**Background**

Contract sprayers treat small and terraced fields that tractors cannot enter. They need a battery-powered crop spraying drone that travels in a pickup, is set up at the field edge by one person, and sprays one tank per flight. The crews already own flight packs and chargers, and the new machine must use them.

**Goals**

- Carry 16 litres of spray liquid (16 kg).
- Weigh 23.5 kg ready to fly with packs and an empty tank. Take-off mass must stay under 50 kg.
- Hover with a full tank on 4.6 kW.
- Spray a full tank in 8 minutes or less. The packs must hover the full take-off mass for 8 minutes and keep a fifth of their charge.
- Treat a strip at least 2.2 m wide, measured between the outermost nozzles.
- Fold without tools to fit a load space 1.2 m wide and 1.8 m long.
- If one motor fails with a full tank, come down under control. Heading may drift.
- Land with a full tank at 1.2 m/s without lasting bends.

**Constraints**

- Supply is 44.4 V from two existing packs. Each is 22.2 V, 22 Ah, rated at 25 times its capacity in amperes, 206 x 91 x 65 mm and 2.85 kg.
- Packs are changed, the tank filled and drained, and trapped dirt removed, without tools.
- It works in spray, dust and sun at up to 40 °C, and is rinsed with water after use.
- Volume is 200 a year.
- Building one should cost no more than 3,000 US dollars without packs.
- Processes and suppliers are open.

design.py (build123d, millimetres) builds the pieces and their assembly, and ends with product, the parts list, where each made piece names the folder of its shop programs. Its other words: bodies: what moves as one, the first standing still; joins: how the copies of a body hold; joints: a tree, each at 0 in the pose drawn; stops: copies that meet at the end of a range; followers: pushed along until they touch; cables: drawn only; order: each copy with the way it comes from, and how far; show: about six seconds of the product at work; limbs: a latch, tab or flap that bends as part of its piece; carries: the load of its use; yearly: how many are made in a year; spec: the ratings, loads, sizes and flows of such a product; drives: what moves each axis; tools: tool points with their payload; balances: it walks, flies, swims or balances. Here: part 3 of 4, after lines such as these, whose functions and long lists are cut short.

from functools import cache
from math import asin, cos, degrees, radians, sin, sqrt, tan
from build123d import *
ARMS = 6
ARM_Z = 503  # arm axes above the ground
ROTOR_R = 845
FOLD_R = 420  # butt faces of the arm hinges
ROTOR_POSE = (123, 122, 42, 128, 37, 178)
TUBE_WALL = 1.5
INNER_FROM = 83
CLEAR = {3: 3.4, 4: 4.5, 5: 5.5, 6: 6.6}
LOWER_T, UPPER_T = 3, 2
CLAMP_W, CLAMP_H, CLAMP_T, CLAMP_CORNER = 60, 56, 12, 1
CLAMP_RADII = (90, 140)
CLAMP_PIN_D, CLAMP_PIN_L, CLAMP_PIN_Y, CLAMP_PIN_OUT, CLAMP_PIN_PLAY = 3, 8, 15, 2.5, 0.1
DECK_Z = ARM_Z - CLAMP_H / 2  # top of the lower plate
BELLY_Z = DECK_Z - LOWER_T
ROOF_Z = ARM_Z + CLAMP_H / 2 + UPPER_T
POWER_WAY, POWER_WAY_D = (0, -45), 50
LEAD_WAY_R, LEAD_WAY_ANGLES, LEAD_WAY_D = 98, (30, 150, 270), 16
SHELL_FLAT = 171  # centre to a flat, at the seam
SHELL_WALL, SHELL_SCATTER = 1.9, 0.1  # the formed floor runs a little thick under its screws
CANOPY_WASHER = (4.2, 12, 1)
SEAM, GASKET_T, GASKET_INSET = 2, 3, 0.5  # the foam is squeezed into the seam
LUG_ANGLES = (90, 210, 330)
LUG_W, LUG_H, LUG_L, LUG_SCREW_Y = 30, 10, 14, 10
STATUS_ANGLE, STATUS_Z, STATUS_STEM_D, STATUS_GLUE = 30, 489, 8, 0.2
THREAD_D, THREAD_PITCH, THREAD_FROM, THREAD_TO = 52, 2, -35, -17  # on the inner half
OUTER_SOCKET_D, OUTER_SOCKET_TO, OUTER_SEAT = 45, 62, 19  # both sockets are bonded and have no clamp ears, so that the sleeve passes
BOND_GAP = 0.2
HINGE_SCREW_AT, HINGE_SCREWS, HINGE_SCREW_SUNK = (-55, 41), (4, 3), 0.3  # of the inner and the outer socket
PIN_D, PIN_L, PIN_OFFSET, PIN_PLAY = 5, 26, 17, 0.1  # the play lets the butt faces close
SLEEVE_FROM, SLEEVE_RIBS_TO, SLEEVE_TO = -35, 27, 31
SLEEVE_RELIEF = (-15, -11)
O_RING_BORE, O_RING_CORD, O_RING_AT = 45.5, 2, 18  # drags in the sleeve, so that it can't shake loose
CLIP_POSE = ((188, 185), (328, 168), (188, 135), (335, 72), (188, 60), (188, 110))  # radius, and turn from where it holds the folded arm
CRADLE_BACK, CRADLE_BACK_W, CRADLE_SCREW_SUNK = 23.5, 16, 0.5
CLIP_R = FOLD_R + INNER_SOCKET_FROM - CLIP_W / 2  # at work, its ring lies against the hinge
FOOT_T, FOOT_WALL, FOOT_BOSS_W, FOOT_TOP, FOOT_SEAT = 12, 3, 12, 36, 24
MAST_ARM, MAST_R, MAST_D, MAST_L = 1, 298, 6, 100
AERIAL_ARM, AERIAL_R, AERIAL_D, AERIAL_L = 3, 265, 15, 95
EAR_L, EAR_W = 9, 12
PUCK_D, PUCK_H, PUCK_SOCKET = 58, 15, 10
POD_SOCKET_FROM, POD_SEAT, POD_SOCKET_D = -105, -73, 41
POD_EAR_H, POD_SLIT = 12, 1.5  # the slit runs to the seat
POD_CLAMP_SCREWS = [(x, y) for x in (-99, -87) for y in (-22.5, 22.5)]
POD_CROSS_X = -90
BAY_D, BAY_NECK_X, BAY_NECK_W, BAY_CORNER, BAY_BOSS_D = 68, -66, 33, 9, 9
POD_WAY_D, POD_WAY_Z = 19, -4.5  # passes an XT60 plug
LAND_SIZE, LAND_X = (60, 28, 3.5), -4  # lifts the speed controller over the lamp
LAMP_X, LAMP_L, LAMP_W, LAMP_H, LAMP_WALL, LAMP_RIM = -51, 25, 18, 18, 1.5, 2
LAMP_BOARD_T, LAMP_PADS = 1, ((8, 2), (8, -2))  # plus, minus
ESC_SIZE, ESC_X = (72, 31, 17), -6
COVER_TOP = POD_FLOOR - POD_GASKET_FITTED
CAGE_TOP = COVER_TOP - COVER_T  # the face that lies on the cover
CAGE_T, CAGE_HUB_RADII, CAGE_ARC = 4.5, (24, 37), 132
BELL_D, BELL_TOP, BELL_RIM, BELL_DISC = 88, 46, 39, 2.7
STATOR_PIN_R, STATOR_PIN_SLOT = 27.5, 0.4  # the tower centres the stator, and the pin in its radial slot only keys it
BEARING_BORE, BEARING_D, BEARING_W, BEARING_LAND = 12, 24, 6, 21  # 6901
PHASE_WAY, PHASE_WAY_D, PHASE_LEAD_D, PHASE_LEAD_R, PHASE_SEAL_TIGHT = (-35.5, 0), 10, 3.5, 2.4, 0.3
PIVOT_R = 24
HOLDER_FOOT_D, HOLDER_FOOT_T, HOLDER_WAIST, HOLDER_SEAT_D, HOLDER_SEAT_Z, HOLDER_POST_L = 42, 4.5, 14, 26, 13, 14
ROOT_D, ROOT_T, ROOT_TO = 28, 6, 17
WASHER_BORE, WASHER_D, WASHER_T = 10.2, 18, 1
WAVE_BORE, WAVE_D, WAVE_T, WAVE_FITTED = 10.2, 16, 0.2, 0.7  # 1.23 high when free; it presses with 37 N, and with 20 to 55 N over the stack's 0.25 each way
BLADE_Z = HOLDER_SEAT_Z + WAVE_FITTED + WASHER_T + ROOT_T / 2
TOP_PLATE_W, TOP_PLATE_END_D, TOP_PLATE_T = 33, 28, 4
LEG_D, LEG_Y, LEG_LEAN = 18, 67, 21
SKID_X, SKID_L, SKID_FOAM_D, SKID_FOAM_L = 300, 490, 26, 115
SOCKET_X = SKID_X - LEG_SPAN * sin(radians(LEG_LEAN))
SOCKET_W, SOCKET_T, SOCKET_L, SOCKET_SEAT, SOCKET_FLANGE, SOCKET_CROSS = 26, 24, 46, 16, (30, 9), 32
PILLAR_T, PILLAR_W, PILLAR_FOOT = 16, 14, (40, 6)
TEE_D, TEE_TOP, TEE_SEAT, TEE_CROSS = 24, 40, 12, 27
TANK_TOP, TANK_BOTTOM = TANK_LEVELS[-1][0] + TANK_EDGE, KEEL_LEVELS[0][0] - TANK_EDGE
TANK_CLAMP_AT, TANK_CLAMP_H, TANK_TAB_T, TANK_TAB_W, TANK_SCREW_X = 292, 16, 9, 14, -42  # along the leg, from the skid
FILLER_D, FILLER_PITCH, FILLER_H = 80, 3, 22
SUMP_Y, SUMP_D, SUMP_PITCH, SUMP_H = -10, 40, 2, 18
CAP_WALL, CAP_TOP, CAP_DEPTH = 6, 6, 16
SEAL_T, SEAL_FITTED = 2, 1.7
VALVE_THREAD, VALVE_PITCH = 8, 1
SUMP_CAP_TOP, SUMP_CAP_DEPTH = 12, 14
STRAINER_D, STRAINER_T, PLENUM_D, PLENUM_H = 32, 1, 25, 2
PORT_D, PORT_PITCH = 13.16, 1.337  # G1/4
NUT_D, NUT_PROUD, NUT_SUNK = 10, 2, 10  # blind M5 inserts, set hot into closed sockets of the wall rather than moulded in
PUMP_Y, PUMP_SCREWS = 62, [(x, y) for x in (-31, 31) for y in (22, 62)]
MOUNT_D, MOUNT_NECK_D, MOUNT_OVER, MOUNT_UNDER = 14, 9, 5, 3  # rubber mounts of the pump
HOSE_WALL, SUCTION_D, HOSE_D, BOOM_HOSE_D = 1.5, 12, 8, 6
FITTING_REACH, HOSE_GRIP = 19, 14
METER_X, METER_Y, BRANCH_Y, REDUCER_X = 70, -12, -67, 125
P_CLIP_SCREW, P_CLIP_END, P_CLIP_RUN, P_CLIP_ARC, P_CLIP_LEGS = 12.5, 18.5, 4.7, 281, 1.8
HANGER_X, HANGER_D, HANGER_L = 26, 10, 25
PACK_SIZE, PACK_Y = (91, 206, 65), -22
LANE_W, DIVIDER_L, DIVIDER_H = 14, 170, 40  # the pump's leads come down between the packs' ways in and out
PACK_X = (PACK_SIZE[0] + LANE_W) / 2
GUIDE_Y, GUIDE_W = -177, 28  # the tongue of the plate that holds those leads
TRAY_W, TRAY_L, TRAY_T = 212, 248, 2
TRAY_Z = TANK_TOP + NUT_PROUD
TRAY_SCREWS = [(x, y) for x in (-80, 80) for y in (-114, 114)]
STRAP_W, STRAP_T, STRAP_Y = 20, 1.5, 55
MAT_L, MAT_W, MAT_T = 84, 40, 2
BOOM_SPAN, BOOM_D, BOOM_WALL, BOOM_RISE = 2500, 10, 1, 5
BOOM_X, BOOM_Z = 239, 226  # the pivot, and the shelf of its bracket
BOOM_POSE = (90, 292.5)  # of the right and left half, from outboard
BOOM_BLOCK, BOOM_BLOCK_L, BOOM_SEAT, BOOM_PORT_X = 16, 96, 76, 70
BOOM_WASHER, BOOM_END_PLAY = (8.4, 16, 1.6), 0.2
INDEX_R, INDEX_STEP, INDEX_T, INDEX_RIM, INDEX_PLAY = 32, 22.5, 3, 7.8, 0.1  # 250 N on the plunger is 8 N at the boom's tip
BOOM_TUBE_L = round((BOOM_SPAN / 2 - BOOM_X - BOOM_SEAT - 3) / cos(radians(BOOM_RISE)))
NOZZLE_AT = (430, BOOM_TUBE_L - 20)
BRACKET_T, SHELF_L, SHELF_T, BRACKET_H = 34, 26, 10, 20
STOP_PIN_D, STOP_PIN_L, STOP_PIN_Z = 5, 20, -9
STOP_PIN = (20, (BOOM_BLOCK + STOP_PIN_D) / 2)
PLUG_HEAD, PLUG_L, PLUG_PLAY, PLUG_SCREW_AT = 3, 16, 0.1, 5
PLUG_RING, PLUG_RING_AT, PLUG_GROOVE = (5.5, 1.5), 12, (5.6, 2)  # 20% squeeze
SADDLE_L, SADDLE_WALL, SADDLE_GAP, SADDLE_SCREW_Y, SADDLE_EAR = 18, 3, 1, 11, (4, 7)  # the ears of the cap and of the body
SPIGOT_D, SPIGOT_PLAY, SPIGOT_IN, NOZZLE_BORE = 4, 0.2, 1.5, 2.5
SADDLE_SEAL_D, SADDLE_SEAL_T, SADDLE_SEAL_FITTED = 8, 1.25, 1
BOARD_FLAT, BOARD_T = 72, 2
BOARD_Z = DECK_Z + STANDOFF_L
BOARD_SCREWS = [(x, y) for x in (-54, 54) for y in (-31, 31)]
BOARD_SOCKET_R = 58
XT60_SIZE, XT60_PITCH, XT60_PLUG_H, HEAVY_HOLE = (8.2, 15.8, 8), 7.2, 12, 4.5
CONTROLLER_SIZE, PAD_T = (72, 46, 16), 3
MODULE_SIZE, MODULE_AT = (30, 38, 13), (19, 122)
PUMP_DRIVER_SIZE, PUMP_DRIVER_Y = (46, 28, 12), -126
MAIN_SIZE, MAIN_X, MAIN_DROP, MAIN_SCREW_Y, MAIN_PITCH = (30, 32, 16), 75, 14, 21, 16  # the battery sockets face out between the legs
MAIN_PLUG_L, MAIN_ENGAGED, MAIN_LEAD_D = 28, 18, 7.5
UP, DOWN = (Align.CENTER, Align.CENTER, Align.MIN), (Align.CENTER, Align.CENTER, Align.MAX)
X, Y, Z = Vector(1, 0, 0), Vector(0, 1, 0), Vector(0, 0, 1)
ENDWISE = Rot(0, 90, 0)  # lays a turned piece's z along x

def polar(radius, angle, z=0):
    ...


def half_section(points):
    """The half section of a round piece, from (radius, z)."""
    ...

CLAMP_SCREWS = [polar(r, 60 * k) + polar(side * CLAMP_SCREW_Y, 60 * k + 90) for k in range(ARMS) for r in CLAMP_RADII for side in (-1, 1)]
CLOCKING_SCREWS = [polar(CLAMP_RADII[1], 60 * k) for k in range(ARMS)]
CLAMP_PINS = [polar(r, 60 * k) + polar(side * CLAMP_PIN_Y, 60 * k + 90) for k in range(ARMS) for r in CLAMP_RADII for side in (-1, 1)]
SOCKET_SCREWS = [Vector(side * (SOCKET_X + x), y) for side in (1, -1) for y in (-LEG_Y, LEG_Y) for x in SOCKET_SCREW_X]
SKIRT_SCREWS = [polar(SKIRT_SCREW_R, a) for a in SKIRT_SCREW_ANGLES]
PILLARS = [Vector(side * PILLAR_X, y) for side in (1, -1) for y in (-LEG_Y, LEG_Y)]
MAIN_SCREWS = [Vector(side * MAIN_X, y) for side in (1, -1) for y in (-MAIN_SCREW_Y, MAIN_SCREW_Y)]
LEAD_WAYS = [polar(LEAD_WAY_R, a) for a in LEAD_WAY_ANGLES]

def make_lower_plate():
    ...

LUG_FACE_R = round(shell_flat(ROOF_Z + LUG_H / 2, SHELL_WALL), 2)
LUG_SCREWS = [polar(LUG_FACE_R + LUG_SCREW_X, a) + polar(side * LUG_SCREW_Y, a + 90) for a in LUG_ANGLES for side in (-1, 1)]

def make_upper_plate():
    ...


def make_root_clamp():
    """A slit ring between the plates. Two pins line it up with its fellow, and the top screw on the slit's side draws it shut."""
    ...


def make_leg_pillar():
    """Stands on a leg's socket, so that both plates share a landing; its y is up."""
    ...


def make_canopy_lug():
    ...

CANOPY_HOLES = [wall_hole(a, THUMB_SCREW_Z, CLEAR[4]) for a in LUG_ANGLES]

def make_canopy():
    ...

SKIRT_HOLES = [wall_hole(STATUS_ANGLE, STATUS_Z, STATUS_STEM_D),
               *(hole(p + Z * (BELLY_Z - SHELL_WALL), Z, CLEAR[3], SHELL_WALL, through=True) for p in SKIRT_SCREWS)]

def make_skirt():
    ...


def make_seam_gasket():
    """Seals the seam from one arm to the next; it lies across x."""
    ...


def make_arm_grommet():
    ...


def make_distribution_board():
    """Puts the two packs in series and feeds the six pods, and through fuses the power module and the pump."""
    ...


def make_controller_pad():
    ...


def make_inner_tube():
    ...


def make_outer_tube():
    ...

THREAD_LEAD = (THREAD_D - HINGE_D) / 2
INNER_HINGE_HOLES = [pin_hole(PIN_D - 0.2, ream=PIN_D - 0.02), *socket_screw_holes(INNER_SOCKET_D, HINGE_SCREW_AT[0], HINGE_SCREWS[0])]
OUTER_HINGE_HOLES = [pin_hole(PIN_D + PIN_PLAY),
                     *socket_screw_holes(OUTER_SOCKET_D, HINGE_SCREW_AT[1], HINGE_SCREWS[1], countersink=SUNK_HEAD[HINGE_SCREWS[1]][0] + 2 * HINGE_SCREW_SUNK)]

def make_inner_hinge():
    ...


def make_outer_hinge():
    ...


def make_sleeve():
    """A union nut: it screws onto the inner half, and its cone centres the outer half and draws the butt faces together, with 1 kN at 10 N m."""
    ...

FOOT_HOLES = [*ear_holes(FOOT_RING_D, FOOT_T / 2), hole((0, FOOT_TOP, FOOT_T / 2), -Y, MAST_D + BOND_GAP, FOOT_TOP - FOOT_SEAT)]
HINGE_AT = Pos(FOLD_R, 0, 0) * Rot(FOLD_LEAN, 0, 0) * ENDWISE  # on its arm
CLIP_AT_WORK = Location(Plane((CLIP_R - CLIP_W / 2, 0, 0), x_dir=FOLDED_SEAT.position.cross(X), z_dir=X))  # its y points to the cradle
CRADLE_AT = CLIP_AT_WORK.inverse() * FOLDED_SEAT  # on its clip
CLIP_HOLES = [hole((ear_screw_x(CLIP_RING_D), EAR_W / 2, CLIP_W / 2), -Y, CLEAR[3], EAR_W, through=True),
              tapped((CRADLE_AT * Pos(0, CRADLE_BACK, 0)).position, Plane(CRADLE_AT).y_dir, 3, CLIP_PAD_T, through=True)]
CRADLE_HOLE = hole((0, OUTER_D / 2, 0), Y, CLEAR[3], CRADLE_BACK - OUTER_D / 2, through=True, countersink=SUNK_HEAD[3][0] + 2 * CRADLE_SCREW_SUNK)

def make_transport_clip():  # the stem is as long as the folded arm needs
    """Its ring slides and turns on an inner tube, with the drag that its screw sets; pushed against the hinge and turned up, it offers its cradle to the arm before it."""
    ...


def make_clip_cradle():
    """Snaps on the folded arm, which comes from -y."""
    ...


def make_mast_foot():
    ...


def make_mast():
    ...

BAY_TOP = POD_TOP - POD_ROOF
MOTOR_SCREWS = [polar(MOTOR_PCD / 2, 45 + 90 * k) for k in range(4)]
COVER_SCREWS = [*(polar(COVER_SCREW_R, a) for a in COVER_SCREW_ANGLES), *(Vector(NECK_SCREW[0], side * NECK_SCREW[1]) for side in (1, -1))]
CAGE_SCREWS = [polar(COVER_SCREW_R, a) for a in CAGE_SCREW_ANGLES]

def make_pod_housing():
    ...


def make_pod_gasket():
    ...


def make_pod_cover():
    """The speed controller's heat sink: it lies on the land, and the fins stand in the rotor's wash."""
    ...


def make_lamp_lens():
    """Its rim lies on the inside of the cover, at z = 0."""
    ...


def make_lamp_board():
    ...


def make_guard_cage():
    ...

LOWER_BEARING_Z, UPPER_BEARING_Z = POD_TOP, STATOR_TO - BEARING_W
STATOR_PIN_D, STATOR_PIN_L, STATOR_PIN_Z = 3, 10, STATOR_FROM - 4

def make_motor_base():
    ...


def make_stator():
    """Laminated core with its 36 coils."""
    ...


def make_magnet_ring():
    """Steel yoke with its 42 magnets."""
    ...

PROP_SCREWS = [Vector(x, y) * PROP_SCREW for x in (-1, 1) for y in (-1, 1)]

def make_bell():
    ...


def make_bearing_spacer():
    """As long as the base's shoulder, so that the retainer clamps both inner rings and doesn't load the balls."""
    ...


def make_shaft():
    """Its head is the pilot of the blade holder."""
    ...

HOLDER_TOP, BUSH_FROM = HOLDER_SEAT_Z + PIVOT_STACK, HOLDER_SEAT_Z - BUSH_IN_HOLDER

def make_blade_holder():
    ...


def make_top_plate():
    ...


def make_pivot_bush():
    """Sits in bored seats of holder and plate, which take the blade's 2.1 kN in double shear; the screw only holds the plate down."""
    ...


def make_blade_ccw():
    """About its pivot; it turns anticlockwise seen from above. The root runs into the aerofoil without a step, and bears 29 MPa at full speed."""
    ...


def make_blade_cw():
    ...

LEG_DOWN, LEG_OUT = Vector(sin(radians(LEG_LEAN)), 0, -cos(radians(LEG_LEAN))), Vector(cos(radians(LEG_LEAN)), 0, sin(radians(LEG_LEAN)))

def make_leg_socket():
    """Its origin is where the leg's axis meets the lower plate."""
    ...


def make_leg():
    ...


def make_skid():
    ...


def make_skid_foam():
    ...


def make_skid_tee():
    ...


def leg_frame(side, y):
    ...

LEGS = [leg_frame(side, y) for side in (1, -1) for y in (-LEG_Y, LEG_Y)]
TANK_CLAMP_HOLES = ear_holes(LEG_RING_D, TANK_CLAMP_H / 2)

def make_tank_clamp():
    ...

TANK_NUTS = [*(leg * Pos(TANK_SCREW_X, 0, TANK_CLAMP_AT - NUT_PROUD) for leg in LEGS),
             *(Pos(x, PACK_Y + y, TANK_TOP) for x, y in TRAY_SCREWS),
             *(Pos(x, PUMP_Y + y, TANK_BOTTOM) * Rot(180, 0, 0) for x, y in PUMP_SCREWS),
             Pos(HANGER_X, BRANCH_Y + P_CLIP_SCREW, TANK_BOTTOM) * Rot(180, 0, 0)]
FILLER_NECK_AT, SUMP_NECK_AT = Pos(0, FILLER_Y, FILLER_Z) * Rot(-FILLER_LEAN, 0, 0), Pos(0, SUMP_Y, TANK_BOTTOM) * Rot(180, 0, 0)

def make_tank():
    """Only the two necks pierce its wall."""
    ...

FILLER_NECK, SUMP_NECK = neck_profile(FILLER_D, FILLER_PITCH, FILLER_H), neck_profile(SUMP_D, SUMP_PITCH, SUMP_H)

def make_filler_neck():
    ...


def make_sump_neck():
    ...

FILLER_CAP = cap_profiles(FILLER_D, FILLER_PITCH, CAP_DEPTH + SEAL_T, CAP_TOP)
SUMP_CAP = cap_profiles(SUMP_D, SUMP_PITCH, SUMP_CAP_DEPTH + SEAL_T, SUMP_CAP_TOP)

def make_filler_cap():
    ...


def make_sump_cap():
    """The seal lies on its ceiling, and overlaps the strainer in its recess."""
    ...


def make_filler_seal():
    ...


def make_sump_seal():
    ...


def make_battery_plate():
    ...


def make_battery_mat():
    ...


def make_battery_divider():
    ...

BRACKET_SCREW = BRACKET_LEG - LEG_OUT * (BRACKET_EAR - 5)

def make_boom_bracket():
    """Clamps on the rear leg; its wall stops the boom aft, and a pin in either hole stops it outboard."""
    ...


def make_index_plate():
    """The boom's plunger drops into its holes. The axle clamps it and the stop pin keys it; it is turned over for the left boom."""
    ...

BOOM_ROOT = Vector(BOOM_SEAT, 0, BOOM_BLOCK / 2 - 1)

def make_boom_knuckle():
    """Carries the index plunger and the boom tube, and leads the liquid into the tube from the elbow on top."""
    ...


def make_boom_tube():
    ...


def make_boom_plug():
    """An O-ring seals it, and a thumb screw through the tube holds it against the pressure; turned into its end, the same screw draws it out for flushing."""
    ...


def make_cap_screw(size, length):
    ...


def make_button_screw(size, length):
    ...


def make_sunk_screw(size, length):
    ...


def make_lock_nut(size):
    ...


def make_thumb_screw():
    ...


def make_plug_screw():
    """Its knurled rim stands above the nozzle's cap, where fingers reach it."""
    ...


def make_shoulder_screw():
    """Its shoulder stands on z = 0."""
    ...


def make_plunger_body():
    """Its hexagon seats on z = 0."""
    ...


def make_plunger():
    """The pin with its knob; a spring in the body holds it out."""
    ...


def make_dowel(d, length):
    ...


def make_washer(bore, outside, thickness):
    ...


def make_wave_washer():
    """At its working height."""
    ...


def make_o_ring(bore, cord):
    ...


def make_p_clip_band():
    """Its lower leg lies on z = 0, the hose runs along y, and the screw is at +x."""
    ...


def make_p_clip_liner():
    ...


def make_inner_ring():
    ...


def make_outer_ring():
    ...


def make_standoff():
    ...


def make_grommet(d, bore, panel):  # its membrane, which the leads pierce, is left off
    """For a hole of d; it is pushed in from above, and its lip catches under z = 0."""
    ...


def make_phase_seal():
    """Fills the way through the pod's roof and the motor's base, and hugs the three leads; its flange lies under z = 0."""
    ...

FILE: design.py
def make_tank_nut():  # its two knurls, which stand 0.2 proud and melt into the socket, and the groove between them are left off
    """Closed end; the tank's face is z = 0."""
    with BuildPart() as nut:
        revolve(half_section([(0, -NUT_SUNK), (NUT_D / 2, -NUT_SUNK), (NUT_D / 2, NUT_PROUD), (2.5, NUT_PROUD), (2.5, 1.5 - NUT_SUNK), (0, 1.5 - NUT_SUNK)]))
    return nut.part


def make_pump_mount():
    """A rubber bobbin on a steel sleeve; the pump's foot lies in its groove, under z = 0."""
    rim, waist, under = MOUNT_D / 2, MOUNT_NECK_D / 2, -PUMP_FOOT_T - MOUNT_UNDER
    with BuildPart() as mount:
        revolve(half_section([(2.6, MOUNT_OVER), (rim, MOUNT_OVER), (rim, 0), (waist, 0), (waist, -PUMP_FOOT_T), (rim, -PUMP_FOOT_T), (rim - 1, under), (2.6, under)]))
    return mount.part


def make_tube_plug(d, wall):
    with BuildPart() as plug:
        Cylinder(d / 2, 3, align=UP)
        fillet(plug.edges().sort_by(Axis.Z)[-1], 1.2)
        Cylinder((d - BOND_GAP) / 2 - wall, 11, align=DOWN)
        Cylinder(d / 2 - wall - 1.5, 11, align=DOWN, mode=Mode.SUBTRACT)
    return plug.part


def make_module(size, ports=0):
    """A boxed or potted unit, with that many sockets in each end."""
    length, width, height = size
    with BuildPart() as box:
        with BuildSketch():
            RectangleRounded(length, width, 3)
        extrude(amount=height)
        chamfer(box.faces().sort_by(Axis.Z)[-1].edges(), 1)
        if ports:
            with Locations((0, 0, height / 2)), GridLocations(length, (width - 8) / ports, 2, ports):
                Box(8, 2.8, height / 2, mode=Mode.SUBTRACT)
    return box.part


def keyed_outline(width, length, cut):
    """The section of an XT plug: two corners are cut off, so that it goes in one way only."""
    with BuildSketch() as outline:
        Rectangle(width, length)
        chamfer(outline.vertices().group_by(Axis.Y)[0], cut)
    return outline.sketch


def make_xt_socket(width, length, height, engaged=6):
    with BuildPart() as socket:
        extrude(keyed_outline(width, length, 2.4), amount=height)
        extrude(Pos(0, 0, height) * keyed_outline(width - 1.6, length - 1.6, 2), amount=-engaged, mode=Mode.SUBTRACT)
    return socket.part


def make_xt_plug(width, length, height, engaged=6):
    """Its shoulder is z = 0."""
    with BuildPart() as plug:
        extrude(keyed_outline(width, length, 2.4), amount=height)
        extrude(keyed_outline(width - 1.56, length - 1.56, 2), amount=-engaged)
    return plug.part


def make_battery_socket():
    """Its mouth is z = 0, and its flange lies against the plate on its -x side."""
    length, width, height = MAIN_SIZE
    with BuildPart() as socket:
        with Locations((0, 0, -length)):
            add(make_xt_socket(height, width, length, MAIN_ENGAGED))
        with Locations((-height / 2, 0, -length / 2)):
            Box(MAIN_DROP - height / 2, width - 8, length - 4, align=(Align.MAX, Align.CENTER, Align.CENTER))
        with BuildSketch(Plane.YZ.offset(-MAIN_DROP)):
            with Locations((0, -length / 2)):
                SlotCenterToCenter(2 * MAIN_SCREW_Y, 9)
                with GridLocations(2 * MAIN_SCREW_Y, 0, 2, 1):
                    Circle(CLEAR[3] / 2, mode=Mode.SUBTRACT)
        extrude(amount=3)
    return socket.part


def make_pack():
    with BuildPart() as pack:
        Box(*PACK_SIZE, align=UP)
        fillet(pack.edges(), 4)
    return pack.part


def make_strap():
    """As drawn tight round both packs and the plate, whose underside is z = 0."""
    width, height = 2 * PACK_SIZE[0] + LANE_W, TRAY_T + MAT_T + PACK_SIZE[2]
    with BuildPart() as strap:
        with BuildSketch(Plane.XZ):
            with Locations((0, height / 2)):
                RectangleRounded(width + 2 * STRAP_T, height + 2 * STRAP_T, STRAP_T + 1)
                RectangleRounded(width, height, 1, mode=Mode.SUBTRACT)
        extrude(amount=STRAP_W / 2, both=True)
    return strap.part


def make_strainer():  # the gauze is drawn as a few holes
    with BuildPart() as strainer:
        with BuildSketch():
            Circle(STRAINER_D / 2)
            with HexLocations(1.5, 4, 4):
                Circle(1, mode=Mode.SUBTRACT)
        extrude(amount=STRAINER_T)
    return strainer.part


def make_relief_valve():
    """Lets air into the tank as it empties and out as it warms; its hexagon seats on z = 0."""
    with BuildPart() as valve:
        with BuildSketch():
            RegularPolygon(6, 6, major_radius=False)
        extrude(amount=3)
        Cylinder(5.5, 8, align=UP)
        fillet(valve.edges().sort_by(Axis.Z)[-1], 2)
        Cylinder(VALVE_THREAD / 2, CAP_TOP, align=DOWN)
        Cylinder(1.5, 2 * CAP_TOP, mode=Mode.SUBTRACT)
        with Locations((0, 0, 4.5)):
            Cylinder(0.75, 12, rotation=(90, 0, 0), mode=Mode.SUBTRACT)
    return valve.part


def make_puck():
    """Satellite antenna and compass; the mast ends at z = 0."""
    with BuildPart() as puck:
        Cylinder(PUCK_D / 2, PUCK_H, align=UP)
        fillet(puck.edges().sort_by(Axis.Z)[-1], 9)
        chamfer(puck.edges().sort_by(Axis.Z)[0], 2)
        Cone(5, 7, PUCK_SOCKET, align=DOWN)
        Cylinder((MAST_D + BOND_GAP) / 2, PUCK_SOCKET, align=DOWN, mode=Mode.SUBTRACT)
    return puck.part


def make_aerial():
    with BuildPart() as aerial:
        Cylinder(AERIAL_D / 2, AERIAL_L, align=UP)
        fillet(aerial.edges().sort_by(Axis.Z)[-1], 5)
        Cylinder(MAST_D / 2, FOOT_TOP - FOOT_SEAT, align=DOWN)
    return aerial.part


def make_status_lamp():
    with BuildPart() as lamp:
        Cylinder(11, 13, align=UP)
        fillet(lamp.edges().sort_by(Axis.Z)[-1], 8)
        Cylinder(STATUS_STEM_D / 2 - 0.05, 4, align=DOWN)
    return lamp.part


def make_elbow(hose, thread, thread_l, across, body, axis_z, reach, orifice):
    """Push-in elbow: its hexagon seats on z = 0, and the hose goes in from +x."""
    with BuildPart() as elbow:
        with BuildSketch():
            RegularPolygon(across / 2, 6, major_radius=False)
        extrude(amount=axis_z / 3)
        Cylinder(thread / 2, thread_l, align=DOWN)
        with Locations((0, 0, axis_z / 3)):
            Cylinder(body / 2 - 1, axis_z * 2 / 3, align=UP)
        with Locations(Plane((-body / 2, 0, axis_z), z_dir=X)):
            Cylinder(body / 2, reach + body / 2 - 2.5, align=UP)
            Cylinder(hose / 2 + 2, reach + body / 2, align=UP)
        with Locations(Plane((reach, 0, axis_z), z_dir=X)):
            Cylinder(hose / 2, HOSE_GRIP, align=DOWN, mode=Mode.SUBTRACT)
            Cylinder(orifice / 2, reach + 1, align=DOWN, mode=Mode.SUBTRACT)
        with Locations((0, 0, axis_z)):
            Cylinder(orifice / 2 - 0.1, axis_z + thread_l, align=DOWN, mode=Mode.SUBTRACT)
    return elbow.part


SUMP_ELBOW = dict(hose=SUCTION_D, thread=PORT_D, thread_l=7, across=16, body=21, axis_z=17.5, reach=30, orifice=8.4)
BOOM_ELBOW = dict(hose=BOOM_HOSE_D, thread=5, thread_l=4, across=8, body=12.8, axis_z=13, reach=21, orifice=2.5)


def make_push_fitting(*legs):
    """Push-in union with a leg for each (direction, hose)."""
    with BuildPart() as fitting:
        for way, hose in legs:
            with Locations(Plane((0, 0, 0), z_dir=way)):
                Cylinder(hose / 2 + 1.2, FITTING_REACH, align=UP)
                with Locations((0, 0, 6.5)):
                    Cylinder(hose / 2 + 3.5, FITTING_REACH - 9, align=UP)
        for way, hose in legs:
            with Locations(Plane((0, 0, 0), z_dir=way)):
                Cylinder(hose / 2 - HOSE_WALL, FITTING_REACH, align=UP, mode=Mode.SUBTRACT)
                with Locations((0, 0, FITTING_REACH)):
                    Cylinder(hose / 2, HOSE_GRIP, align=DOWN, mode=Mode.SUBTRACT)
    return fitting.part


def make_hose(d, *corners):
    with BuildPart() as hose:
        with BuildLine() as path:
            FilletPolyline(*corners, radius=3 * d) if len(corners) > 2 else Line(*corners)
        with BuildSketch(Plane(corners[0], z_dir=Vector(corners[1]) - Vector(corners[0]))):
            Circle(d / 2)
            Circle(d / 2 - HOSE_WALL, mode=Mode.SUBTRACT)
        sweep(path=path.line)
    return hose.part


def make_flow_meter():
    with BuildPart() as meter:
        add(make_push_fitting((X, HOSE_D), (-X, HOSE_D)))
        with Locations((0, 0, 5)):
            Cylinder(11, 12, align=UP)
    return meter.part


PUMP_AXIS_Z, PUMP_PORT_Y, PUMP_PORT_X, PUMP_ROTOR_Y, PUMP_FOOT_T = -28, 0, 44, 76, 3


def make_pump():
    """Foot, valve head with the bonnet of its bypass valve, eccentric case and stator; it hangs under z = 0."""
    with BuildPart() as pump:
        with BuildSketch():
            with Locations((0, 42)):
                RectangleRounded(78, 56, 6)
            with Locations(*PUMP_SCREWS):
                Circle(MOUNT_NECK_D / 2, mode=Mode.SUBTRACT)
        extrude(amount=-PUMP_FOOT_T)
        with BuildSketch(Plane.XZ.offset(14)):
            with Locations((0, PUMP_AXIS_Z)):
                RectangleRounded(48, 52, 8)
        extrude(amount=-44)
        with Locations(Plane((0, PUMP_PORT_Y, PUMP_AXIS_Z), z_dir=-Y)):
            Cylinder(10, 26, align=UP)
            Cylinder(4, 31, align=UP)
        with Locations(Plane((0, PUMP_ROTOR_Y - 1, PUMP_AXIS_Z), z_dir=Y)):
            Cylinder(24.5, PUMP_ROTOR_Y - 31, align=DOWN)
            Cylinder(17, 20, align=UP)
            Cylinder(2.52, 80, mode=Mode.SUBTRACT)
        for side, d in ((-1, SUCTION_D), (1, HOSE_D)):
            with Locations(Plane((0, PUMP_PORT_Y, PUMP_AXIS_Z), z_dir=side * X)):
                Cylinder(d / 2 + 3, PUMP_PORT_X, align=UP)
                with Locations((0, 0, PUMP_PORT_X)):
                    Cylinder(d / 2, HOSE_GRIP, align=DOWN, mode=Mode.SUBTRACT)
        with Locations(Plane((0, PUMP_PORT_Y, PUMP_AXIS_Z), z_dir=X)):
            Cylinder(2.5, 2 * PUMP_PORT_X, mode=Mode.SUBTRACT)
    return pump.part


def make_pump_rotor():
    """The motor's can with its shaft; z is its axis."""
    with BuildPart() as rotor:
        revolve(half_section([(0, -38), (2.5, -38), (2.5, 21), (17.5, 21), (17.5, 0), (22, 0), (22, 22), (19, 25), (0, 25)]))
    return rotor.part


NOZZLE_DROP = 30


def saddle(way, ear):
    """Half of the nozzle's clamp, above the boom (way 1) or under it (way -1); the boom runs along x."""
    with BuildPart() as half:
        Cylinder(BOOM_D / 2 + SADDLE_WALL, SADDLE_L, rotation=(0, 90, 0))
        with BuildSketch():
            SlotCenterToCenter(2 * SADDLE_SCREW_Y, 8, rotation=90)
        extrude(amount=way * (SADDLE_GAP / 2 + ear))
        split(bisect_by=Plane((0, 0, way * SADDLE_GAP / 2), z_dir=way * Z))
        with GridLocations(0, 2 * SADDLE_SCREW_Y, 1, 2):
            Hole((CLEAR[3] if way > 0 else 3) / 2, SADDLE_L)
        Cylinder(BOOM_D / 2, 2 * SADDLE_L, rotation=(0, 90, 0), mode=Mode.SUBTRACT)
    return half.part


def saddle_pad(inner):
    """A ring round the spigot, curved to the boom, from that radius out to the floor of its recess."""
    with BuildPart() as pad:
        Cylinder(BOOM_D / 2 + SADDLE_SEAL_FITTED, SADDLE_L, rotation=(0, 90, 0))
        Cylinder(inner, SADDLE_L, rotation=(0, 90, 0), mode=Mode.SUBTRACT)
        add(make_washer(SPIGOT_D, SADDLE_SEAL_D, BOOM_D).moved(Pos(0, 0, -BOOM_D)), mode=Mode.INTERSECT)
    return pad.part


def make_nozzle_cap():
    return saddle(1, SADDLE_EAR[0])


def make_nozzle_seal():
    return saddle_pad(BOOM_D / 2 + SADDLE_SEAL_FITTED - SADDLE_SEAL_T)


def make_nozzle_body():
    """Its spigot enters the boom; the drip valve lies across it."""
    with BuildPart() as body:
        add(saddle(-1, SADDLE_EAR[1]))
        with Locations((0, 0, -BOOM_D / 2)):
            Cylinder(6, NOZZLE_DROP - BOOM_D / 2, align=DOWN)
            Cylinder(SPIGOT_D / 2, SPIGOT_IN, align=UP)
        add(saddle_pad(BOOM_D / 2 - 1), mode=Mode.SUBTRACT)
        with Locations(Plane((0, 0, -17), z_dir=X)):
            Cylinder(5, 12, align=UP)
            with Locations((0, 0, 12)):
                Cylinder(8.5, 9, align=UP)
        Cylinder(NOZZLE_BORE / 2, NOZZLE_DROP, align=DOWN, mode=Mode.SUBTRACT)
    return body.part


def make_nozzle_tip():
    with BuildPart() as tip:
        revolve(half_section([(6, 4), (8, 4), (8, -6), (4, -8), (3, -12), (0.5, -12), (NOZZLE_BORE / 2, 0), (6, 0)]))
        with Locations((0, 0, -12)):
            Box(8, 1.6, 1.6, rotation=(45, 0, 0), mode=Mode.SUBTRACT)
    return tip.part


# ======== Places

def seat(point, way):
    """Where a screw's head bears; way points out of the work."""
    return Location(Plane(Vector(point), z_dir=way))


def across_arm(arm, radius, thickness):
    """For a flat ring round an arm: its y is up."""
    return arm * Location(Plane((radius - thickness / 2, 0, 0), x_dir=Y, z_dir=X))


FLIP = Rot(180, 0, 0)
ARM_AT = [Rot(0, 0, 60 * k) * Pos(0, 0, ARM_Z) for k in range(ARMS)]
FOLD_AT = [arm * HINGE_AT for arm in ARM_AT]
POD_AT = [arm * Pos(ROTOR_R, 0, 0) for arm in ARM_AT]
ROTOR_AT = [Pos(pod.position) * Rot(0, 0, angle) for pod, angle in zip(POD_AT, ROTOR_POSE)]
PROP_AT = [rotor * Pos(0, 0, BELL_TOP) for rotor in ROTOR_AT]
PIVOT_AT = [prop * Rot(0, 0, turn) * Pos(PIVOT_R, 0, 0) for prop in PROP_AT for turn in (0, 180)]
CLIP_AT = [arm * Pos(radius - CLIP_R, 0, 0) * Rot(turn, 0, 0) * CLIP_AT_WORK for arm, (radius, turn) in zip(ARM_AT, CLIP_POSE)]
FOOT_AT = [across_arm(ARM_AT[MAST_ARM], MAST_R, FOOT_T), across_arm(ARM_AT[AERIAL_ARM] * FLIP, AERIAL_R, FOOT_T)]
MAST_AT = FOOT_AT[0] * seat((0, FOOT_SEAT, FOOT_T / 2), Y)
AERIAL_AT = FOOT_AT[1] * seat((0, FOOT_TOP, FOOT_T / 2), Y)
CANOPY_SCREW_AT = [seat(h["at"], -h["along"]) for h in CANOPY_HOLES]
STATUS_AT = seat(SKIRT_HOLES[0]["at"], -SKIRT_HOLES[0]["along"]) * Pos(0, 0, STATUS_GLUE)
SOCKET_AT = [Pos(side * SOCKET_X, y, BELLY_Z) * Rot(0, 0, 90 - side * 90) for side in (1, -1) for y in (-LEG_Y, LEG_Y)]
SKID_AT = [leg_frame(side, 0) * Rot(90, 0, 0) for side in (1, -1)]
TANK_CLAMP_PLACES = [leg * Pos(0, 0, TANK_CLAMP_AT) for leg in LEGS]
BOARD_TOP = BOARD_Z + BOARD_T
XT60_AT = [Pos(polar(BOARD_SOCKET_R, 60 * k, BOARD_TOP)) * Rot(0, 0, 60 * k) for k in range(ARMS)]
MAIN_AT = [Location(Plane((side * (MAIN_X + MAIN_SIZE[0] / 2), 0, BELLY_Z - MAIN_DROP), x_dir=-Z, z_dir=side * X)) for side in (1, -1)]
FILLER_AT = FILLER_NECK_AT * Pos(0, 0, FILLER_H + SEAL_FITTED)
SUMP_AT = SUMP_NECK_AT * Pos(0, 0, SUMP_H + SEAL_FITTED)
SUMP_ELBOW_AT = SUMP_AT * Pos(0, 0, SUMP_CAP_TOP) * Rot(0, 0, 180)
PUMP_AT = Pos(0, PUMP_Y, TANK_BOTTOM - NUT_PROUD - MOUNT_OVER)
PUMP_ROTOR_AT = PUMP_AT * seat((0, PUMP_ROTOR_Y, PUMP_AXIS_Z), Y)
HOSE_Z, HOSE_END = PUMP_AT.position.Z + PUMP_AXIS_Z, FITTING_REACH - HOSE_GRIP
METER_AT, TEE_AT = Pos(METER_X, METER_Y, HOSE_Z) * Rot(0, 0, 90), Pos(METER_X, BRANCH_Y, HOSE_Z)
REDUCER_AT = [Pos(side * REDUCER_X, BRANCH_Y, HOSE_Z) * Rot(0, 0, 90 - side * 90) for side in (1, -1)]
SUMP_PORT = (SUMP_ELBOW_AT * Pos(SUMP_ELBOW["reach"] - HOSE_GRIP, 0, SUMP_ELBOW["axis_z"])).position
SUCTION_X = -PUMP_PORT_X - 3 * SUCTION_D - 1
SUCTION_RUN = [SUMP_PORT, (SUCTION_X, SUMP_Y, SUMP_PORT.Z), (SUCTION_X, PUMP_Y, HOSE_Z), (HOSE_GRIP - PUMP_PORT_X, PUMP_Y, HOSE_Z)]
DELIVERY_RUN = [(PUMP_PORT_X - HOSE_GRIP, PUMP_Y, HOSE_Z), (METER_X, PUMP_Y, HOSE_Z), (METER_X, METER_Y + HOSE_END, HOSE_Z)]
HANGER_AT = TANK_NUTS[-1] * Pos(0, 0, NUT_PROUD)
P_CLIP_AT = [HANGER_AT * Pos(0, 0, z) * Rot(0, 0, turn) * Pos(-P_CLIP_SCREW, 0, 0) for z, turn in ((0, 180), (P_CLIP_LEGS + HANGER_L, -90))]  # pump lead, cross hose
BRACKET_AT = [Pos(side * BOOM_X, LEG_Y, BOOM_Z) * Rot(0, 0, 90 - side * 90) for side in (1, -1)]

INDEX_AT = [bracket * Pos(0, 0, INDEX_T / 2) * turned * Pos(0, 0, -INDEX_T / 2) for bracket, turned in zip(BRACKET_AT, (Location(), FLIP))]
KNUCKLE_AT = [bracket * Rot(0, 0, angle) * Pos(0, 0, INDEX_T + BOOM_WASHER[2]) for bracket, angle in zip(BRACKET_AT, BOOM_POSE)]
PLUNGER_AT = [knuckle * Pos(INDEX_R, 0, BOOM_BLOCK) for knuckle in KNUCKLE_AT]
BOOM_AT = [knuckle * Pos(BOOM_ROOT) * Rot(0, -BOOM_RISE, 0) for knuckle in KNUCKLE_AT]
BOOM_ELBOW_AT = [knuckle * Pos(BOOM_PORT_X, 0, BOOM_BLOCK) * Rot(0, 0, side * 45) for knuckle, side in zip(KNUCKLE_AT, (1, -1))]
NOZZLE_PLACES = [boom * Pos(s, 0, 0) for boom in BOOM_AT for s in NOZZLE_AT]
PLUG_AT = [boom * Pos(BOOM_TUBE_L, 0, 0) * ENDWISE for boom in BOOM_AT]


def spread(piece, frames, *places):
    """A copy at each of the places in each of the frames."""
    return [frame * place * piece for frame in frames for place in places or [Location()]]


if __name__ == "__main__":
    assembly = Compound(children=[
        Pos(0, 0, BELLY_Z) * make_lower_plate(),  # Lower plate-1
        Pos(0, 0, ROOF_Z - UPPER_T) * make_upper_plate(),  # Upper plate-1
        *spread(make_root_clamp(), [across_arm(arm, r, CLAMP_T) for arm in ARM_AT for r in CLAMP_RADII]),  # Root clamp
        *spread(make_dowel(CLAMP_PIN_D, CLAMP_PIN_L), [Pos(p + Z * (DECK_Z - CLAMP_PIN_OUT)) for p in CLAMP_PINS]),  # Clamp pin
        *spread(make_button_screw(4, 12), [seat(p + Z * BELLY_Z, -Z) for p in CLAMP_SCREWS]),  # Lower clamp screw
        *spread(make_cap_screw(4, 30), [seat(p + Z * ROOF_Z, Z) for p in CLAMP_SCREWS]),  # Upper clamp screw
        *spread(make_cap_screw(4, 12), [seat(p + Z * ROOF_Z, Z) for p in CLOCKING_SCREWS]),  # Clocking screw
        *spread(make_canopy_lug(), [Rot(0, 0, a) * Pos(LUG_FACE_R, 0, ROOF_Z + LUG_H / 2) for a in LUG_ANGLES]),  # Canopy lug
        *spread(make_button_screw(3, 8), [seat(p + Z * (ROOF_Z - UPPER_T), -Z) for p in LUG_SCREWS]),  # Lug screw
        Location() * make_canopy(),  # Canopy-1
        *spread(make_washer(*CANOPY_WASHER), CANOPY_SCREW_AT),  # Canopy washer
        *spread(make_thumb_screw(), CANOPY_SCREW_AT, Pos(0, 0, CANOPY_WASHER[2])),  # Canopy screw
        Location() * make_skirt(),  # Skirt-1
        *spread(make_button_screw(3, 5), [seat(p + Z * (BELLY_Z - SHELL_WALL - SHELL_SCATTER), -Z) for p in SKIRT_SCREWS]),  # Skirt screw
        *spread(make_seam_gasket(), ARM_AT, Rot(0, 0, 30) * Pos(0, 0, -SEAM / 2)),  # Seam gasket
        Pos(*POWER_WAY, BELLY_Z) * make_grommet(POWER_WAY_D, POWER_WAY_D - 5, LOWER_T),  # Power grommet-1
        *spread(make_grommet(LEAD_WAY_D, LEAD_WAY_D - 5, LOWER_T), [Pos(p + Z * BELLY_Z) for p in LEAD_WAYS]),  # Lead grommet
        *spread(make_standoff(), [Pos(x, y, DECK_Z) for x, y in BOARD_SCREWS]),  # Standoff
        *spread(make_button_screw(3, 6), [seat((x, y, BELLY_Z), -Z) for x, y in BOARD_SCREWS]),  # Standoff screw
        Pos(0, 0, BOARD_Z) * make_distribution_board(),  # Distribution board-1
        *spread(make_button_screw(3, 6), [seat((x, y, BOARD_TOP), Z) for x, y in BOARD_SCREWS]),  # Board screw
        *spread(make_xt_socket(*XT60_SIZE), XT60_AT),  # Motor socket
        *spread(make_xt_plug(*XT60_SIZE[:2], XT60_PLUG_H), XT60_AT, Pos(0, 0, XT60_SIZE[2])),  # Motor plug
        Pos(0, 0, BOARD_TOP) * make_controller_pad(),  # Controller pad-1
        Pos(0, 0, BOARD_TOP + PAD_T) * make_module(CONTROLLER_SIZE, 8),  # Flight controller-1
        Pos(-MODULE_AT[0], MODULE_AT[1], DECK_Z) * make_module(MODULE_SIZE),  # Power module-1
        Pos(*MODULE_AT, DECK_Z) * make_module(MODULE_SIZE),  # Receiver-1
        Pos(0, PUMP_DRIVER_Y, BELLY_Z) * FLIP * make_module(PUMP_DRIVER_SIZE),  # Pump controller-1
        STATUS_AT * make_status_lamp(),  # Status lamp-1
        *spread(make_battery_socket(), MAIN_AT),  # Battery socket
        *spread(make_button_screw(3, 6), [seat(p + Z * (BELLY_Z - 3), -Z) for p in MAIN_SCREWS]),  # Battery socket screw
        *spread(make_xt_plug(MAIN_SIZE[2], MAIN_SIZE[1], MAIN_PLUG_L, MAIN_ENGAGED), MAIN_AT),  # Battery plug

        *spread(make_inner_tube(), ARM_AT, Pos(INNER_FROM, 0, 0) * ENDWISE),  # Inner tube
        *spread(make_arm_grommet(), ARM_AT, Pos(SHELL_FLAT, 0, 0) * ENDWISE),  # Arm grommet
        *spread(make_inner_hinge(), FOLD_AT),  # Inner hinge
        *spread(make_button_screw(HINGE_SCREWS[0], 5), FOLD_AT, *(seat(h["at"], -h["along"]) for h in INNER_HINGE_HOLES[1:])),  # Inner hinge screw
        *spread(make_dowel(PIN_D, PIN_L), FOLD_AT, Pos(-PIN_L / 2, PIN_OFFSET, 0) * ENDWISE),  # Hinge pin
        *spread(make_outer_hinge(), FOLD_AT),  # Outer hinge
        *spread(make_sunk_screw(HINGE_SCREWS[1], 6), FOLD_AT, *(seat(h["at"] + h["along"] * HINGE_SCREW_SUNK, -h["along"]) for h in OUTER_HINGE_HOLES[1:])),  # Outer hinge screw
        *spread(make_o_ring(O_RING_BORE, O_RING_CORD), FOLD_AT, Pos(0, 0, O_RING_AT)),  # Sleeve ring
        *spread(make_sleeve(), FOLD_AT),  # Locking sleeve
        *spread(make_outer_tube(), ARM_AT, Pos(FOLD_R + OUTER_SEAT, 0, 0) * ENDWISE),  # Outer tube
        *spread(make_transport_clip(), CLIP_AT),  # Transport clip
        *spread(make_cap_screw(3, 18), CLIP_AT, seat(CLIP_HOLES[0]["at"], Y)),  # Clip screw
        *spread(make_lock_nut(3), CLIP_AT, seat(CLIP_HOLES[0]["at"] - Y * EAR_W, -Y)),  # Clip nut
        *spread(make_clip_cradle(), CLIP_AT, CRADLE_AT),  # Clip cradle
        *spread(make_sunk_screw(3, 12), CLIP_AT, CRADLE_AT * seat(CRADLE_HOLE["at"] + Y * CRADLE_SCREW_SUNK, -Y)),  # Cradle screw
        *spread(make_mast_foot(), FOOT_AT),  # Mast foot
        *spread(make_cap_screw(3, 12), FOOT_AT, seat(FOOT_HOLES[0]["at"], Y)),  # Mast foot screw
        MAST_AT * make_mast(),  # Mast-1
        MAST_AT * Pos(0, 0, MAST_L) * make_puck(),  # Satellite antenna-1
        AERIAL_AT * make_aerial(),  # Radio aerial-1

        *spread(make_pod_housing(), POD_AT),  # Pod housing
        *spread(make_grommet(POD_WAY_D, POD_WAY_D - 3, BAY_NECK_X - POD_SEAT), POD_AT, seat((BAY_NECK_X, 0, POD_WAY_Z), -X)),  # Pod grommet
        *spread(make_cap_screw(3, 12), POD_AT, *(seat((x, y, POD_EAR_H / 2), Z) for x, y in POD_CLAMP_SCREWS)),  # Pod clamp screw
        *spread(make_button_screw(3, 5), POD_AT, seat((POD_CROSS_X, 0, POD_SOCKET_D / 2), Z)),  # Pod cross screw
        *spread(make_phase_seal(), POD_AT, Pos(*PHASE_WAY, BAY_TOP)),  # Phase seal
        *spread(make_pod_gasket(), POD_AT, Pos(0, 0, COVER_TOP)),  # Pod gasket
        *spread(make_pod_cover(), POD_AT, Pos(0, 0, CAGE_TOP)),  # Pod cover
        *spread(make_button_screw(3, 8), POD_AT, *(seat(p + Z * CAGE_TOP, -Z) for p in COVER_SCREWS)),  # Cover screw
        *spread(make_module(ESC_SIZE), POD_AT, Pos(ESC_X, 0, COVER_TOP + LAND_SIZE[2])),  # Speed controller
        *spread(make_lamp_lens(), POD_AT, Pos(LAMP_X, 0, COVER_TOP)),  # Lamp lens
        *spread(make_lamp_board(), POD_AT, Pos(LAMP_X, 0, COVER_TOP + LAMP_WALL + LAMP_BOARD_T) * Rot(0, 180, 0)),  # Lamp board
        *spread(make_guard_cage(), POD_AT),  # Guard cage
        *spread(make_button_screw(3, 14), POD_AT, *(seat(p + Z * (CAGE_TOP - CAGE_T), -Z) for p in CAGE_SCREWS)),  # Cage screw
        *spread(make_motor_base(), POD_AT),  # Motor base
        *spread(make_cap_screw(4, 10), POD_AT, *(seat(p + Z * BAY_TOP, -Z) for p in MOTOR_SCREWS)),  # Motor screw
        *spread(make_dowel(STATOR_PIN_D, STATOR_PIN_L), POD_AT, Pos(STATOR_PIN_R, 0, STATOR_PIN_Z)),  # Stator pin
        *spread(make_stator(), POD_AT),  # Stator
        *spread(make_outer_ring(), POD_AT, Pos(0, 0, LOWER_BEARING_Z), Pos(0, 0, UPPER_BEARING_Z)),  # Bearing outer ring
        *spread(make_inner_ring(), ROTOR_AT, Pos(0, 0, LOWER_BEARING_Z), Pos(0, 0, UPPER_BEARING_Z)),  # Bearing inner ring
        *spread(make_bearing_spacer(), ROTOR_AT, Pos(0, 0, LOWER_BEARING_Z + BEARING_W)),  # Bearing spacer
        *spread(make_shaft(), ROTOR_AT),  # Rotor shaft
        *spread(make_washer(5.3, 15, 1), ROTOR_AT, Pos(0, 0, LOWER_BEARING_Z - 1)),  # Retainer washer
        *spread(make_button_screw(5, 10), ROTOR_AT, seat((0, 0, LOWER_BEARING_Z - 1), -Z)),  # Retainer screw
        *spread(make_bell(), ROTOR_AT),  # Bell
        *spread(make_magnet_ring(), ROTOR_AT),  # Magnet ring
        *spread(make_blade_holder(), PROP_AT),  # Blade holder
        *spread(make_cap_screw(3, 12), PROP_AT, *(seat(p + Z * HOLDER_FOOT_T, Z) for p in PROP_SCREWS)),  # Holder screw
        *spread(make_pivot_bush(), PIVOT_AT, Pos(0, 0, BUSH_FROM)),  # Pivot bush
        *spread(make_washer(WASHER_BORE, WASHER_D, WASHER_T), PIVOT_AT, Pos(0, 0, HOLDER_SEAT_Z + WAVE_FITTED), Pos(0, 0, BLADE_Z + ROOT_T / 2)),  # Friction washer
        *spread(make_wave_washer(), PIVOT_AT, Pos(0, 0, HOLDER_SEAT_Z)),  # Wave washer
        *spread(make_blade_cw(), [p for n, p in enumerate(PIVOT_AT) if n // 2 % 2 == 0], Pos(0, 0, BLADE_Z)),  # Blade CW
        *spread(make_blade_ccw(), [p for n, p in enumerate(PIVOT_AT) if n // 2 % 2 == 1], Pos(0, 0, BLADE_Z)),  # Blade CCW
        *spread(make_top_plate(), PROP_AT, Pos(0, 0, HOLDER_TOP)),  # Blade plate
        *spread(make_button_screw(6, 25), PIVOT_AT, Pos(0, 0, HOLDER_TOP + TOP_PLATE_T)),  # Pivot screw

        *spread(make_leg_socket(), SOCKET_AT),  # Leg socket
        *spread(make_leg_pillar(), [Pos(p + Z * DECK_Z) for p in PILLARS], Rot(90, 0, 0) * Pos(0, 0, -PILLAR_T / 2)),  # Leg pillar
        *spread(make_cap_screw(4, 16), [seat(p + Z * (DECK_Z + PILLAR_FOOT[1]), Z) for p in SOCKET_SCREWS]),  # Socket screw
        *spread(make_cap_screw(4, 10), [seat(p + Z * ROOF_Z, Z) for p in PILLARS]),  # Pillar screw
        *spread(make_leg(), LEGS, Pos(0, 0, TEE_SEAT)),  # Leg
        *spread(make_button_screw(4, 30), SOCKET_AT, seat(LEG_DOWN * SOCKET_CROSS - Y * SOCKET_T / 2, -Y)),  # Leg screw
        *spread(make_lock_nut(4), SOCKET_AT, seat(LEG_DOWN * SOCKET_CROSS + Y * SOCKET_T / 2, Y)),  # Leg nut
        *spread(make_skid_tee(), LEGS),  # Skid tee
        *spread(make_button_screw(4, 30), LEGS, *(seat((TEE_D / 2, 0, z), X) for z in (0, TEE_CROSS))),  # Tee screw
        *spread(make_lock_nut(4), LEGS, *(seat((-TEE_D / 2, 0, z), -X) for z in (0, TEE_CROSS))),  # Tee nut
        *spread(make_skid(), SKID_AT, Pos(0, 0, -SKID_L / 2)),  # Skid
        *spread(make_skid_foam(), SKID_AT, *(end * Pos(0, 0, SKID_L / 2 - SKID_FOAM_L) for end in (Location(), FLIP))),  # Skid foam
        *spread(make_tube_plug(LEG_D, TUBE_WALL), SKID_AT, *(end * Pos(0, 0, SKID_L / 2) for end in (Location(), FLIP))),  # Skid plug

        Location() * make_tank(),  # Tank-1
        FILLER_NECK_AT * make_filler_neck(),  # Filler neck-1
        SUMP_NECK_AT * make_sump_neck(),  # Sump neck-1
        *spread(make_tank_nut(), TANK_NUTS),  # Tank nut
        *spread(make_tank_clamp(), TANK_CLAMP_PLACES),  # Tank clamp
        *spread(make_cap_screw(3, 12), TANK_CLAMP_PLACES, seat(TANK_CLAMP_HOLES[0]["at"], Y)),  # Tank clamp screw
        *spread(make_cap_screw(5, 18), TANK_CLAMP_PLACES, Pos(TANK_SCREW_X, 0, TANK_TAB_T)),  # Tank screw
        FILLER_AT * Pos(0, 0, -SEAL_T) * make_filler_seal(),  # Filler seal-1
        FILLER_AT * make_filler_cap(),  # Filler cap-1
        FILLER_AT * Pos(0, 0, CAP_TOP) * make_relief_valve(),  # Relief valve-1
        SUMP_AT * Pos(0, 0, -SEAL_T) * make_sump_seal(),  # Sump seal-1
        SUMP_AT * make_strainer(),  # Strainer-1
        SUMP_AT * make_sump_cap(),  # Sump cap-1
        SUMP_ELBOW_AT * make_elbow(**SUMP_ELBOW),  # Sump elbow-1
        PUMP_AT * make_pump(),  # Pump-1
        PUMP_ROTOR_AT * make_pump_rotor(),  # Pump rotor-1
        *spread(make_pump_mount(), [PUMP_AT * Pos(x, y) for x, y in PUMP_SCREWS]),  # Pump mount
        *spread(make_button_screw(5, 20), [PUMP_AT * seat((x, y, -PUMP_FOOT_T - MOUNT_UNDER), -Z) for x, y in PUMP_SCREWS]),  # Pump screw
        *spread(make_p_clip_band(), P_CLIP_AT),  # Hose clip
        *spread(make_p_clip_liner(), P_CLIP_AT),  # Hose clip liner
        HANGER_AT * Pos(0, 0, P_CLIP_LEGS) * make_washer(5.3, HANGER_D, HANGER_L),  # Hose clip spacer-1
        HANGER_AT * Pos(0, 0, 2 * P_CLIP_LEGS + HANGER_L) * make_button_screw(5, 35),  # Hose clip screw-1
        METER_AT * make_flow_meter(),  # Flow meter-1
        TEE_AT * make_push_fitting((X, HOSE_D), (-X, HOSE_D), (Y, HOSE_D)),  # Hose tee-1
        *spread(make_push_fitting((X, BOOM_HOSE_D), (-X, HOSE_D)), REDUCER_AT),  # Hose reducer
        Location() * make_hose(SUCTION_D, *SUCTION_RUN),  # Suction hose-1
        Location() * make_hose(HOSE_D, *DELIVERY_RUN),  # Delivery hose-1
        *spread(make_hose(HOSE_D, X * HOSE_END, X * (REDUCER_X - METER_X - HOSE_END)), [TEE_AT * Rot(0, 0, 90), TEE_AT]),  # Short hose
        TEE_AT * make_hose(HOSE_D, -X * HOSE_END, -X * (REDUCER_X + METER_X - HOSE_END)),  # Cross hose-1
        Pos(0, PACK_Y, TRAY_Z) * make_battery_plate(),  # Battery plate-1
        *spread(make_button_screw(5, 10), [Pos(x, PACK_Y + y, TRAY_Z + TRAY_T) for x, y in TRAY_SCREWS]),  # Battery plate screw
        *spread(make_battery_mat(), [Pos(x, PACK_Y + y, TRAY_Z + TRAY_T) for x in (PACK_X, -PACK_X) for y in (-STRAP_Y, STRAP_Y)]),  # Battery mat
        Pos(0, PACK_Y, TRAY_Z + TRAY_T) * make_battery_divider(),  # Battery divider-1
        Pos(0, GUIDE_Y, TRAY_Z) * make_grommet(LEAD_WAY_D, LEAD_WAY_D - 5, TRAY_T),  # Guide grommet-1
        *spread(make_pack(), [Pos(side * PACK_X, PACK_Y, TRAY_Z + TRAY_T + MAT_T) for side in (1, -1)]),  # Battery
        *spread(make_strap(), [Pos(0, PACK_Y + y, TRAY_Z) for y in (-STRAP_Y, STRAP_Y)]),  # Battery strap

        *spread(make_boom_bracket(), BRACKET_AT),  # Boom bracket
        *spread(make_cap_screw(4, 25), BRACKET_AT, seat(BRACKET_SCREW - Y * BRACKET_T / 2, -Y)),  # Bracket screw
        *spread(make_dowel(STOP_PIN_D, STOP_PIN_L), [b * Pos(STOP_PIN[0], -side * STOP_PIN[1], STOP_PIN_Z) for b, side in zip(BRACKET_AT, (1, -1))]),  # Boom stop pin
        *spread(make_index_plate(), INDEX_AT),  # Index plate
        *spread(make_washer(*BOOM_WASHER), BRACKET_AT, Pos(0, 0, INDEX_T)),  # Boom washer
        *spread(make_shoulder_screw(), BRACKET_AT, Pos(0, 0, INDEX_T)),  # Boom axle
        *spread(make_boom_knuckle(), KNUCKLE_AT),  # Boom knuckle
        *spread(make_plunger_body(), PLUNGER_AT),  # Plunger body
        *spread(make_plunger(), PLUNGER_AT),  # Plunger
        *spread(make_elbow(**BOOM_ELBOW), BOOM_ELBOW_AT),  # Boom elbow
        *spread(make_boom_tube(), BOOM_AT, ENDWISE),  # Boom tube
        *spread(make_boom_plug(), PLUG_AT),  # Boom plug
        *spread(make_o_ring(*PLUG_RING), PLUG_AT, Pos(0, 0, -PLUG_RING_AT)),  # Boom plug ring
        *spread(make_plug_screw(), PLUG_AT, seat((-BOOM_D / 2, 0, -PLUG_SCREW_AT), -X)),  # Boom plug screw
        *spread(make_nozzle_body(), NOZZLE_PLACES),  # Nozzle body
        *spread(make_nozzle_seal(), NOZZLE_PLACES),  # Nozzle seal
        *spread(make_nozzle_cap(), NOZZLE_PLACES),  # Nozzle cap
        *spread(make_button_screw(3, 12), NOZZLE_PLACES, *(Pos(0, side * SADDLE_SCREW_Y, SADDLE_GAP / 2 + SADDLE_EAR[0]) for side in (1, -1))),  # Nozzle screw
        *spread(make_nozzle_tip(), NOZZLE_PLACES, Pos(0, 0, -NOZZLE_DROP)),  # Nozzle tip
    ])


# ======== The product

BLACK, ORANGE, AMBER, HOSE_LOOK = "black anodised", "#ff5010 plastic", "#e8842c plastic", "#c8ccc8 plastic"


def made(name, material="aluminium 6061-T6", finish=BLACK, **more):
    return {name: {"folder": name.lower().replace(" ", "_"), "material": material, "finish": finish, **more}}


def bought(name, what, material, finish, grams, **more):
    return {name: {"bought": what, "material": material, "finish": finish, "grams": grams, **more}}


def standard(what, *names, finish="stainless steel"):
    return {name: {"bought": what, "finish": finish} for name in names}


def thread(male, d, pitch, start, end):
    return {"threads": [{"male": male, "d": d, "pitch": pitch, "from": list(start), "to": list(end)}]}


def of(name, k, each=1):
    """The copies of a piece that belong to arm, leg or side k."""
    return [f"{name}-{k * each + n + 1}" for n in range(each)]


def every(name, count):
    return of(name, 0, count)


def one(name, k):
    return f"{name}-{k + 1}"


def spot(frame, *point):
    return [round(v, 3) for v in (frame * Pos(*point)).position]


def heading(frame, *way, length=1):
    return [round(v * length, 6) for v in (Location((0, 0, 0), frame.orientation) * Pos(*way)).position.normalized()]


def blades(k):
    return of("Blade CCW" if k % 2 else "Blade CW", k // 2, 2)


MOTOR = "frameless outer-rotor brushless motor 81 x 20, 36 slots, 42 poles, 100 rpm/V, 12 cells, 80 A"
PUMP = "brushless motor 12 cells, 60 W, with diaphragm pump head 5 L/min, whose bypass valve relieves the outlet to the inlet at 4 bar"
PLUNGER = "index plunger M10x1, pin 5, travel 5, no rest position"
P_CLIP = "P-clip 8 mm, band 12 wide, rubber-lined steel, M5"

PIECES = {
    **made("Lower plate"), **made("Upper plate"), **made("Root clamp"), **made("Leg pillar"), **made("Canopy lug"),
    **made("Canopy", "ABS", ORANGE), **made("Skirt", "ABS", ORANGE),
    **made("Seam gasket", "foam", "#e04810 rubber"), **made("Arm grommet", "rubber EPDM", "black rubber"),
    **made("Distribution board", "FR4", "black plastic"), **made("Controller pad", "foam", "dark grey rubber"),
    **made("Inner tube"), **made("Outer tube"), **made("Outer hinge"),
    **made("Inner hinge", **thread(True, THREAD_D, THREAD_PITCH, (0, 0, THREAD_FROM + THREAD_LEAD), (0, 0, THREAD_TO - THREAD_LEAD))),
    **made("Locking sleeve", **thread(False, THREAD_D, THREAD_PITCH, (0, 0, SLEEVE_FROM), (0, 0, SLEEVE_RELIEF[0]))),
    **made("Transport clip", "PA6-GF30", AMBER), **made("Clip cradle", "acetal (POM)", AMBER), **made("Mast foot"), **made("Mast", "aluminium 7075-T6"),
    **made("Pod housing"), **made("Pod cover"), **made("Pod gasket", "rubber EPDM", "black rubber"), **made("Guard cage", "PA6-GF30", "black plastic"),
    **made("Lamp lens", "PC", "#22f088 plastic"), **made("Lamp board", "FR4", "white plastic"),

    **made("Motor base"), **made("Bell"), **made("Bearing spacer", finish="aluminium"), **made("Rotor shaft", "stainless steel 420", "stainless steel"),
    **made("Blade holder"), **made("Blade plate"), **made("Pivot bush", "stainless steel 303", "stainless steel"),
    **made("Blade CW", "PA6-GF30", "#343a46 plastic"), **made("Blade CCW", "PA6-GF30", "#343a46 plastic"),
    **made("Leg socket"), **made("Leg", "aluminium 7075-T6"), **made("Skid tee"), **made("Skid", "aluminium 7075-T6"), **made("Skid foam", "foam", "black rubber"),
    **made("Tank", "HDPE", "white plastic"),
    **made("Filler neck", "HDPE", "white plastic", **thread(True, FILLER_D, FILLER_PITCH, *((0, 0, z) for _, z in FILLER_NECK[1:3]))),
    **made("Sump neck", "HDPE", "white plastic", **thread(True, SUMP_D, SUMP_PITCH, *((0, 0, z) for _, z in SUMP_NECK[1:3]))),
    **made("Tank clamp"), **made("Battery plate"), **made("Battery mat", "silicone", "black rubber"), **made("Battery divider", "foam", "black rubber"),
    **made("Filler cap", "acetal (POM)", "black plastic", **thread(False, FILLER_D, FILLER_PITCH, (0, 0, FILLER_CAP[1][0][1]), (0, 0, FILLER_CAP[1][2][1]))),
    **made("Sump cap", "acetal (POM)", "white plastic", **thread(False, SUMP_D, SUMP_PITCH, (0, 0, SUMP_CAP[1][0][1]), (0, 0, SUMP_CAP[1][2][1]))),
    **made("Filler seal", "rubber EPDM", "black rubber"), **made("Sump seal", "rubber EPDM", "black rubber"),
    **made("Boom bracket"), **made("Index plate"), **made("Boom knuckle"), **made("Boom tube"), **made("Boom plug"),
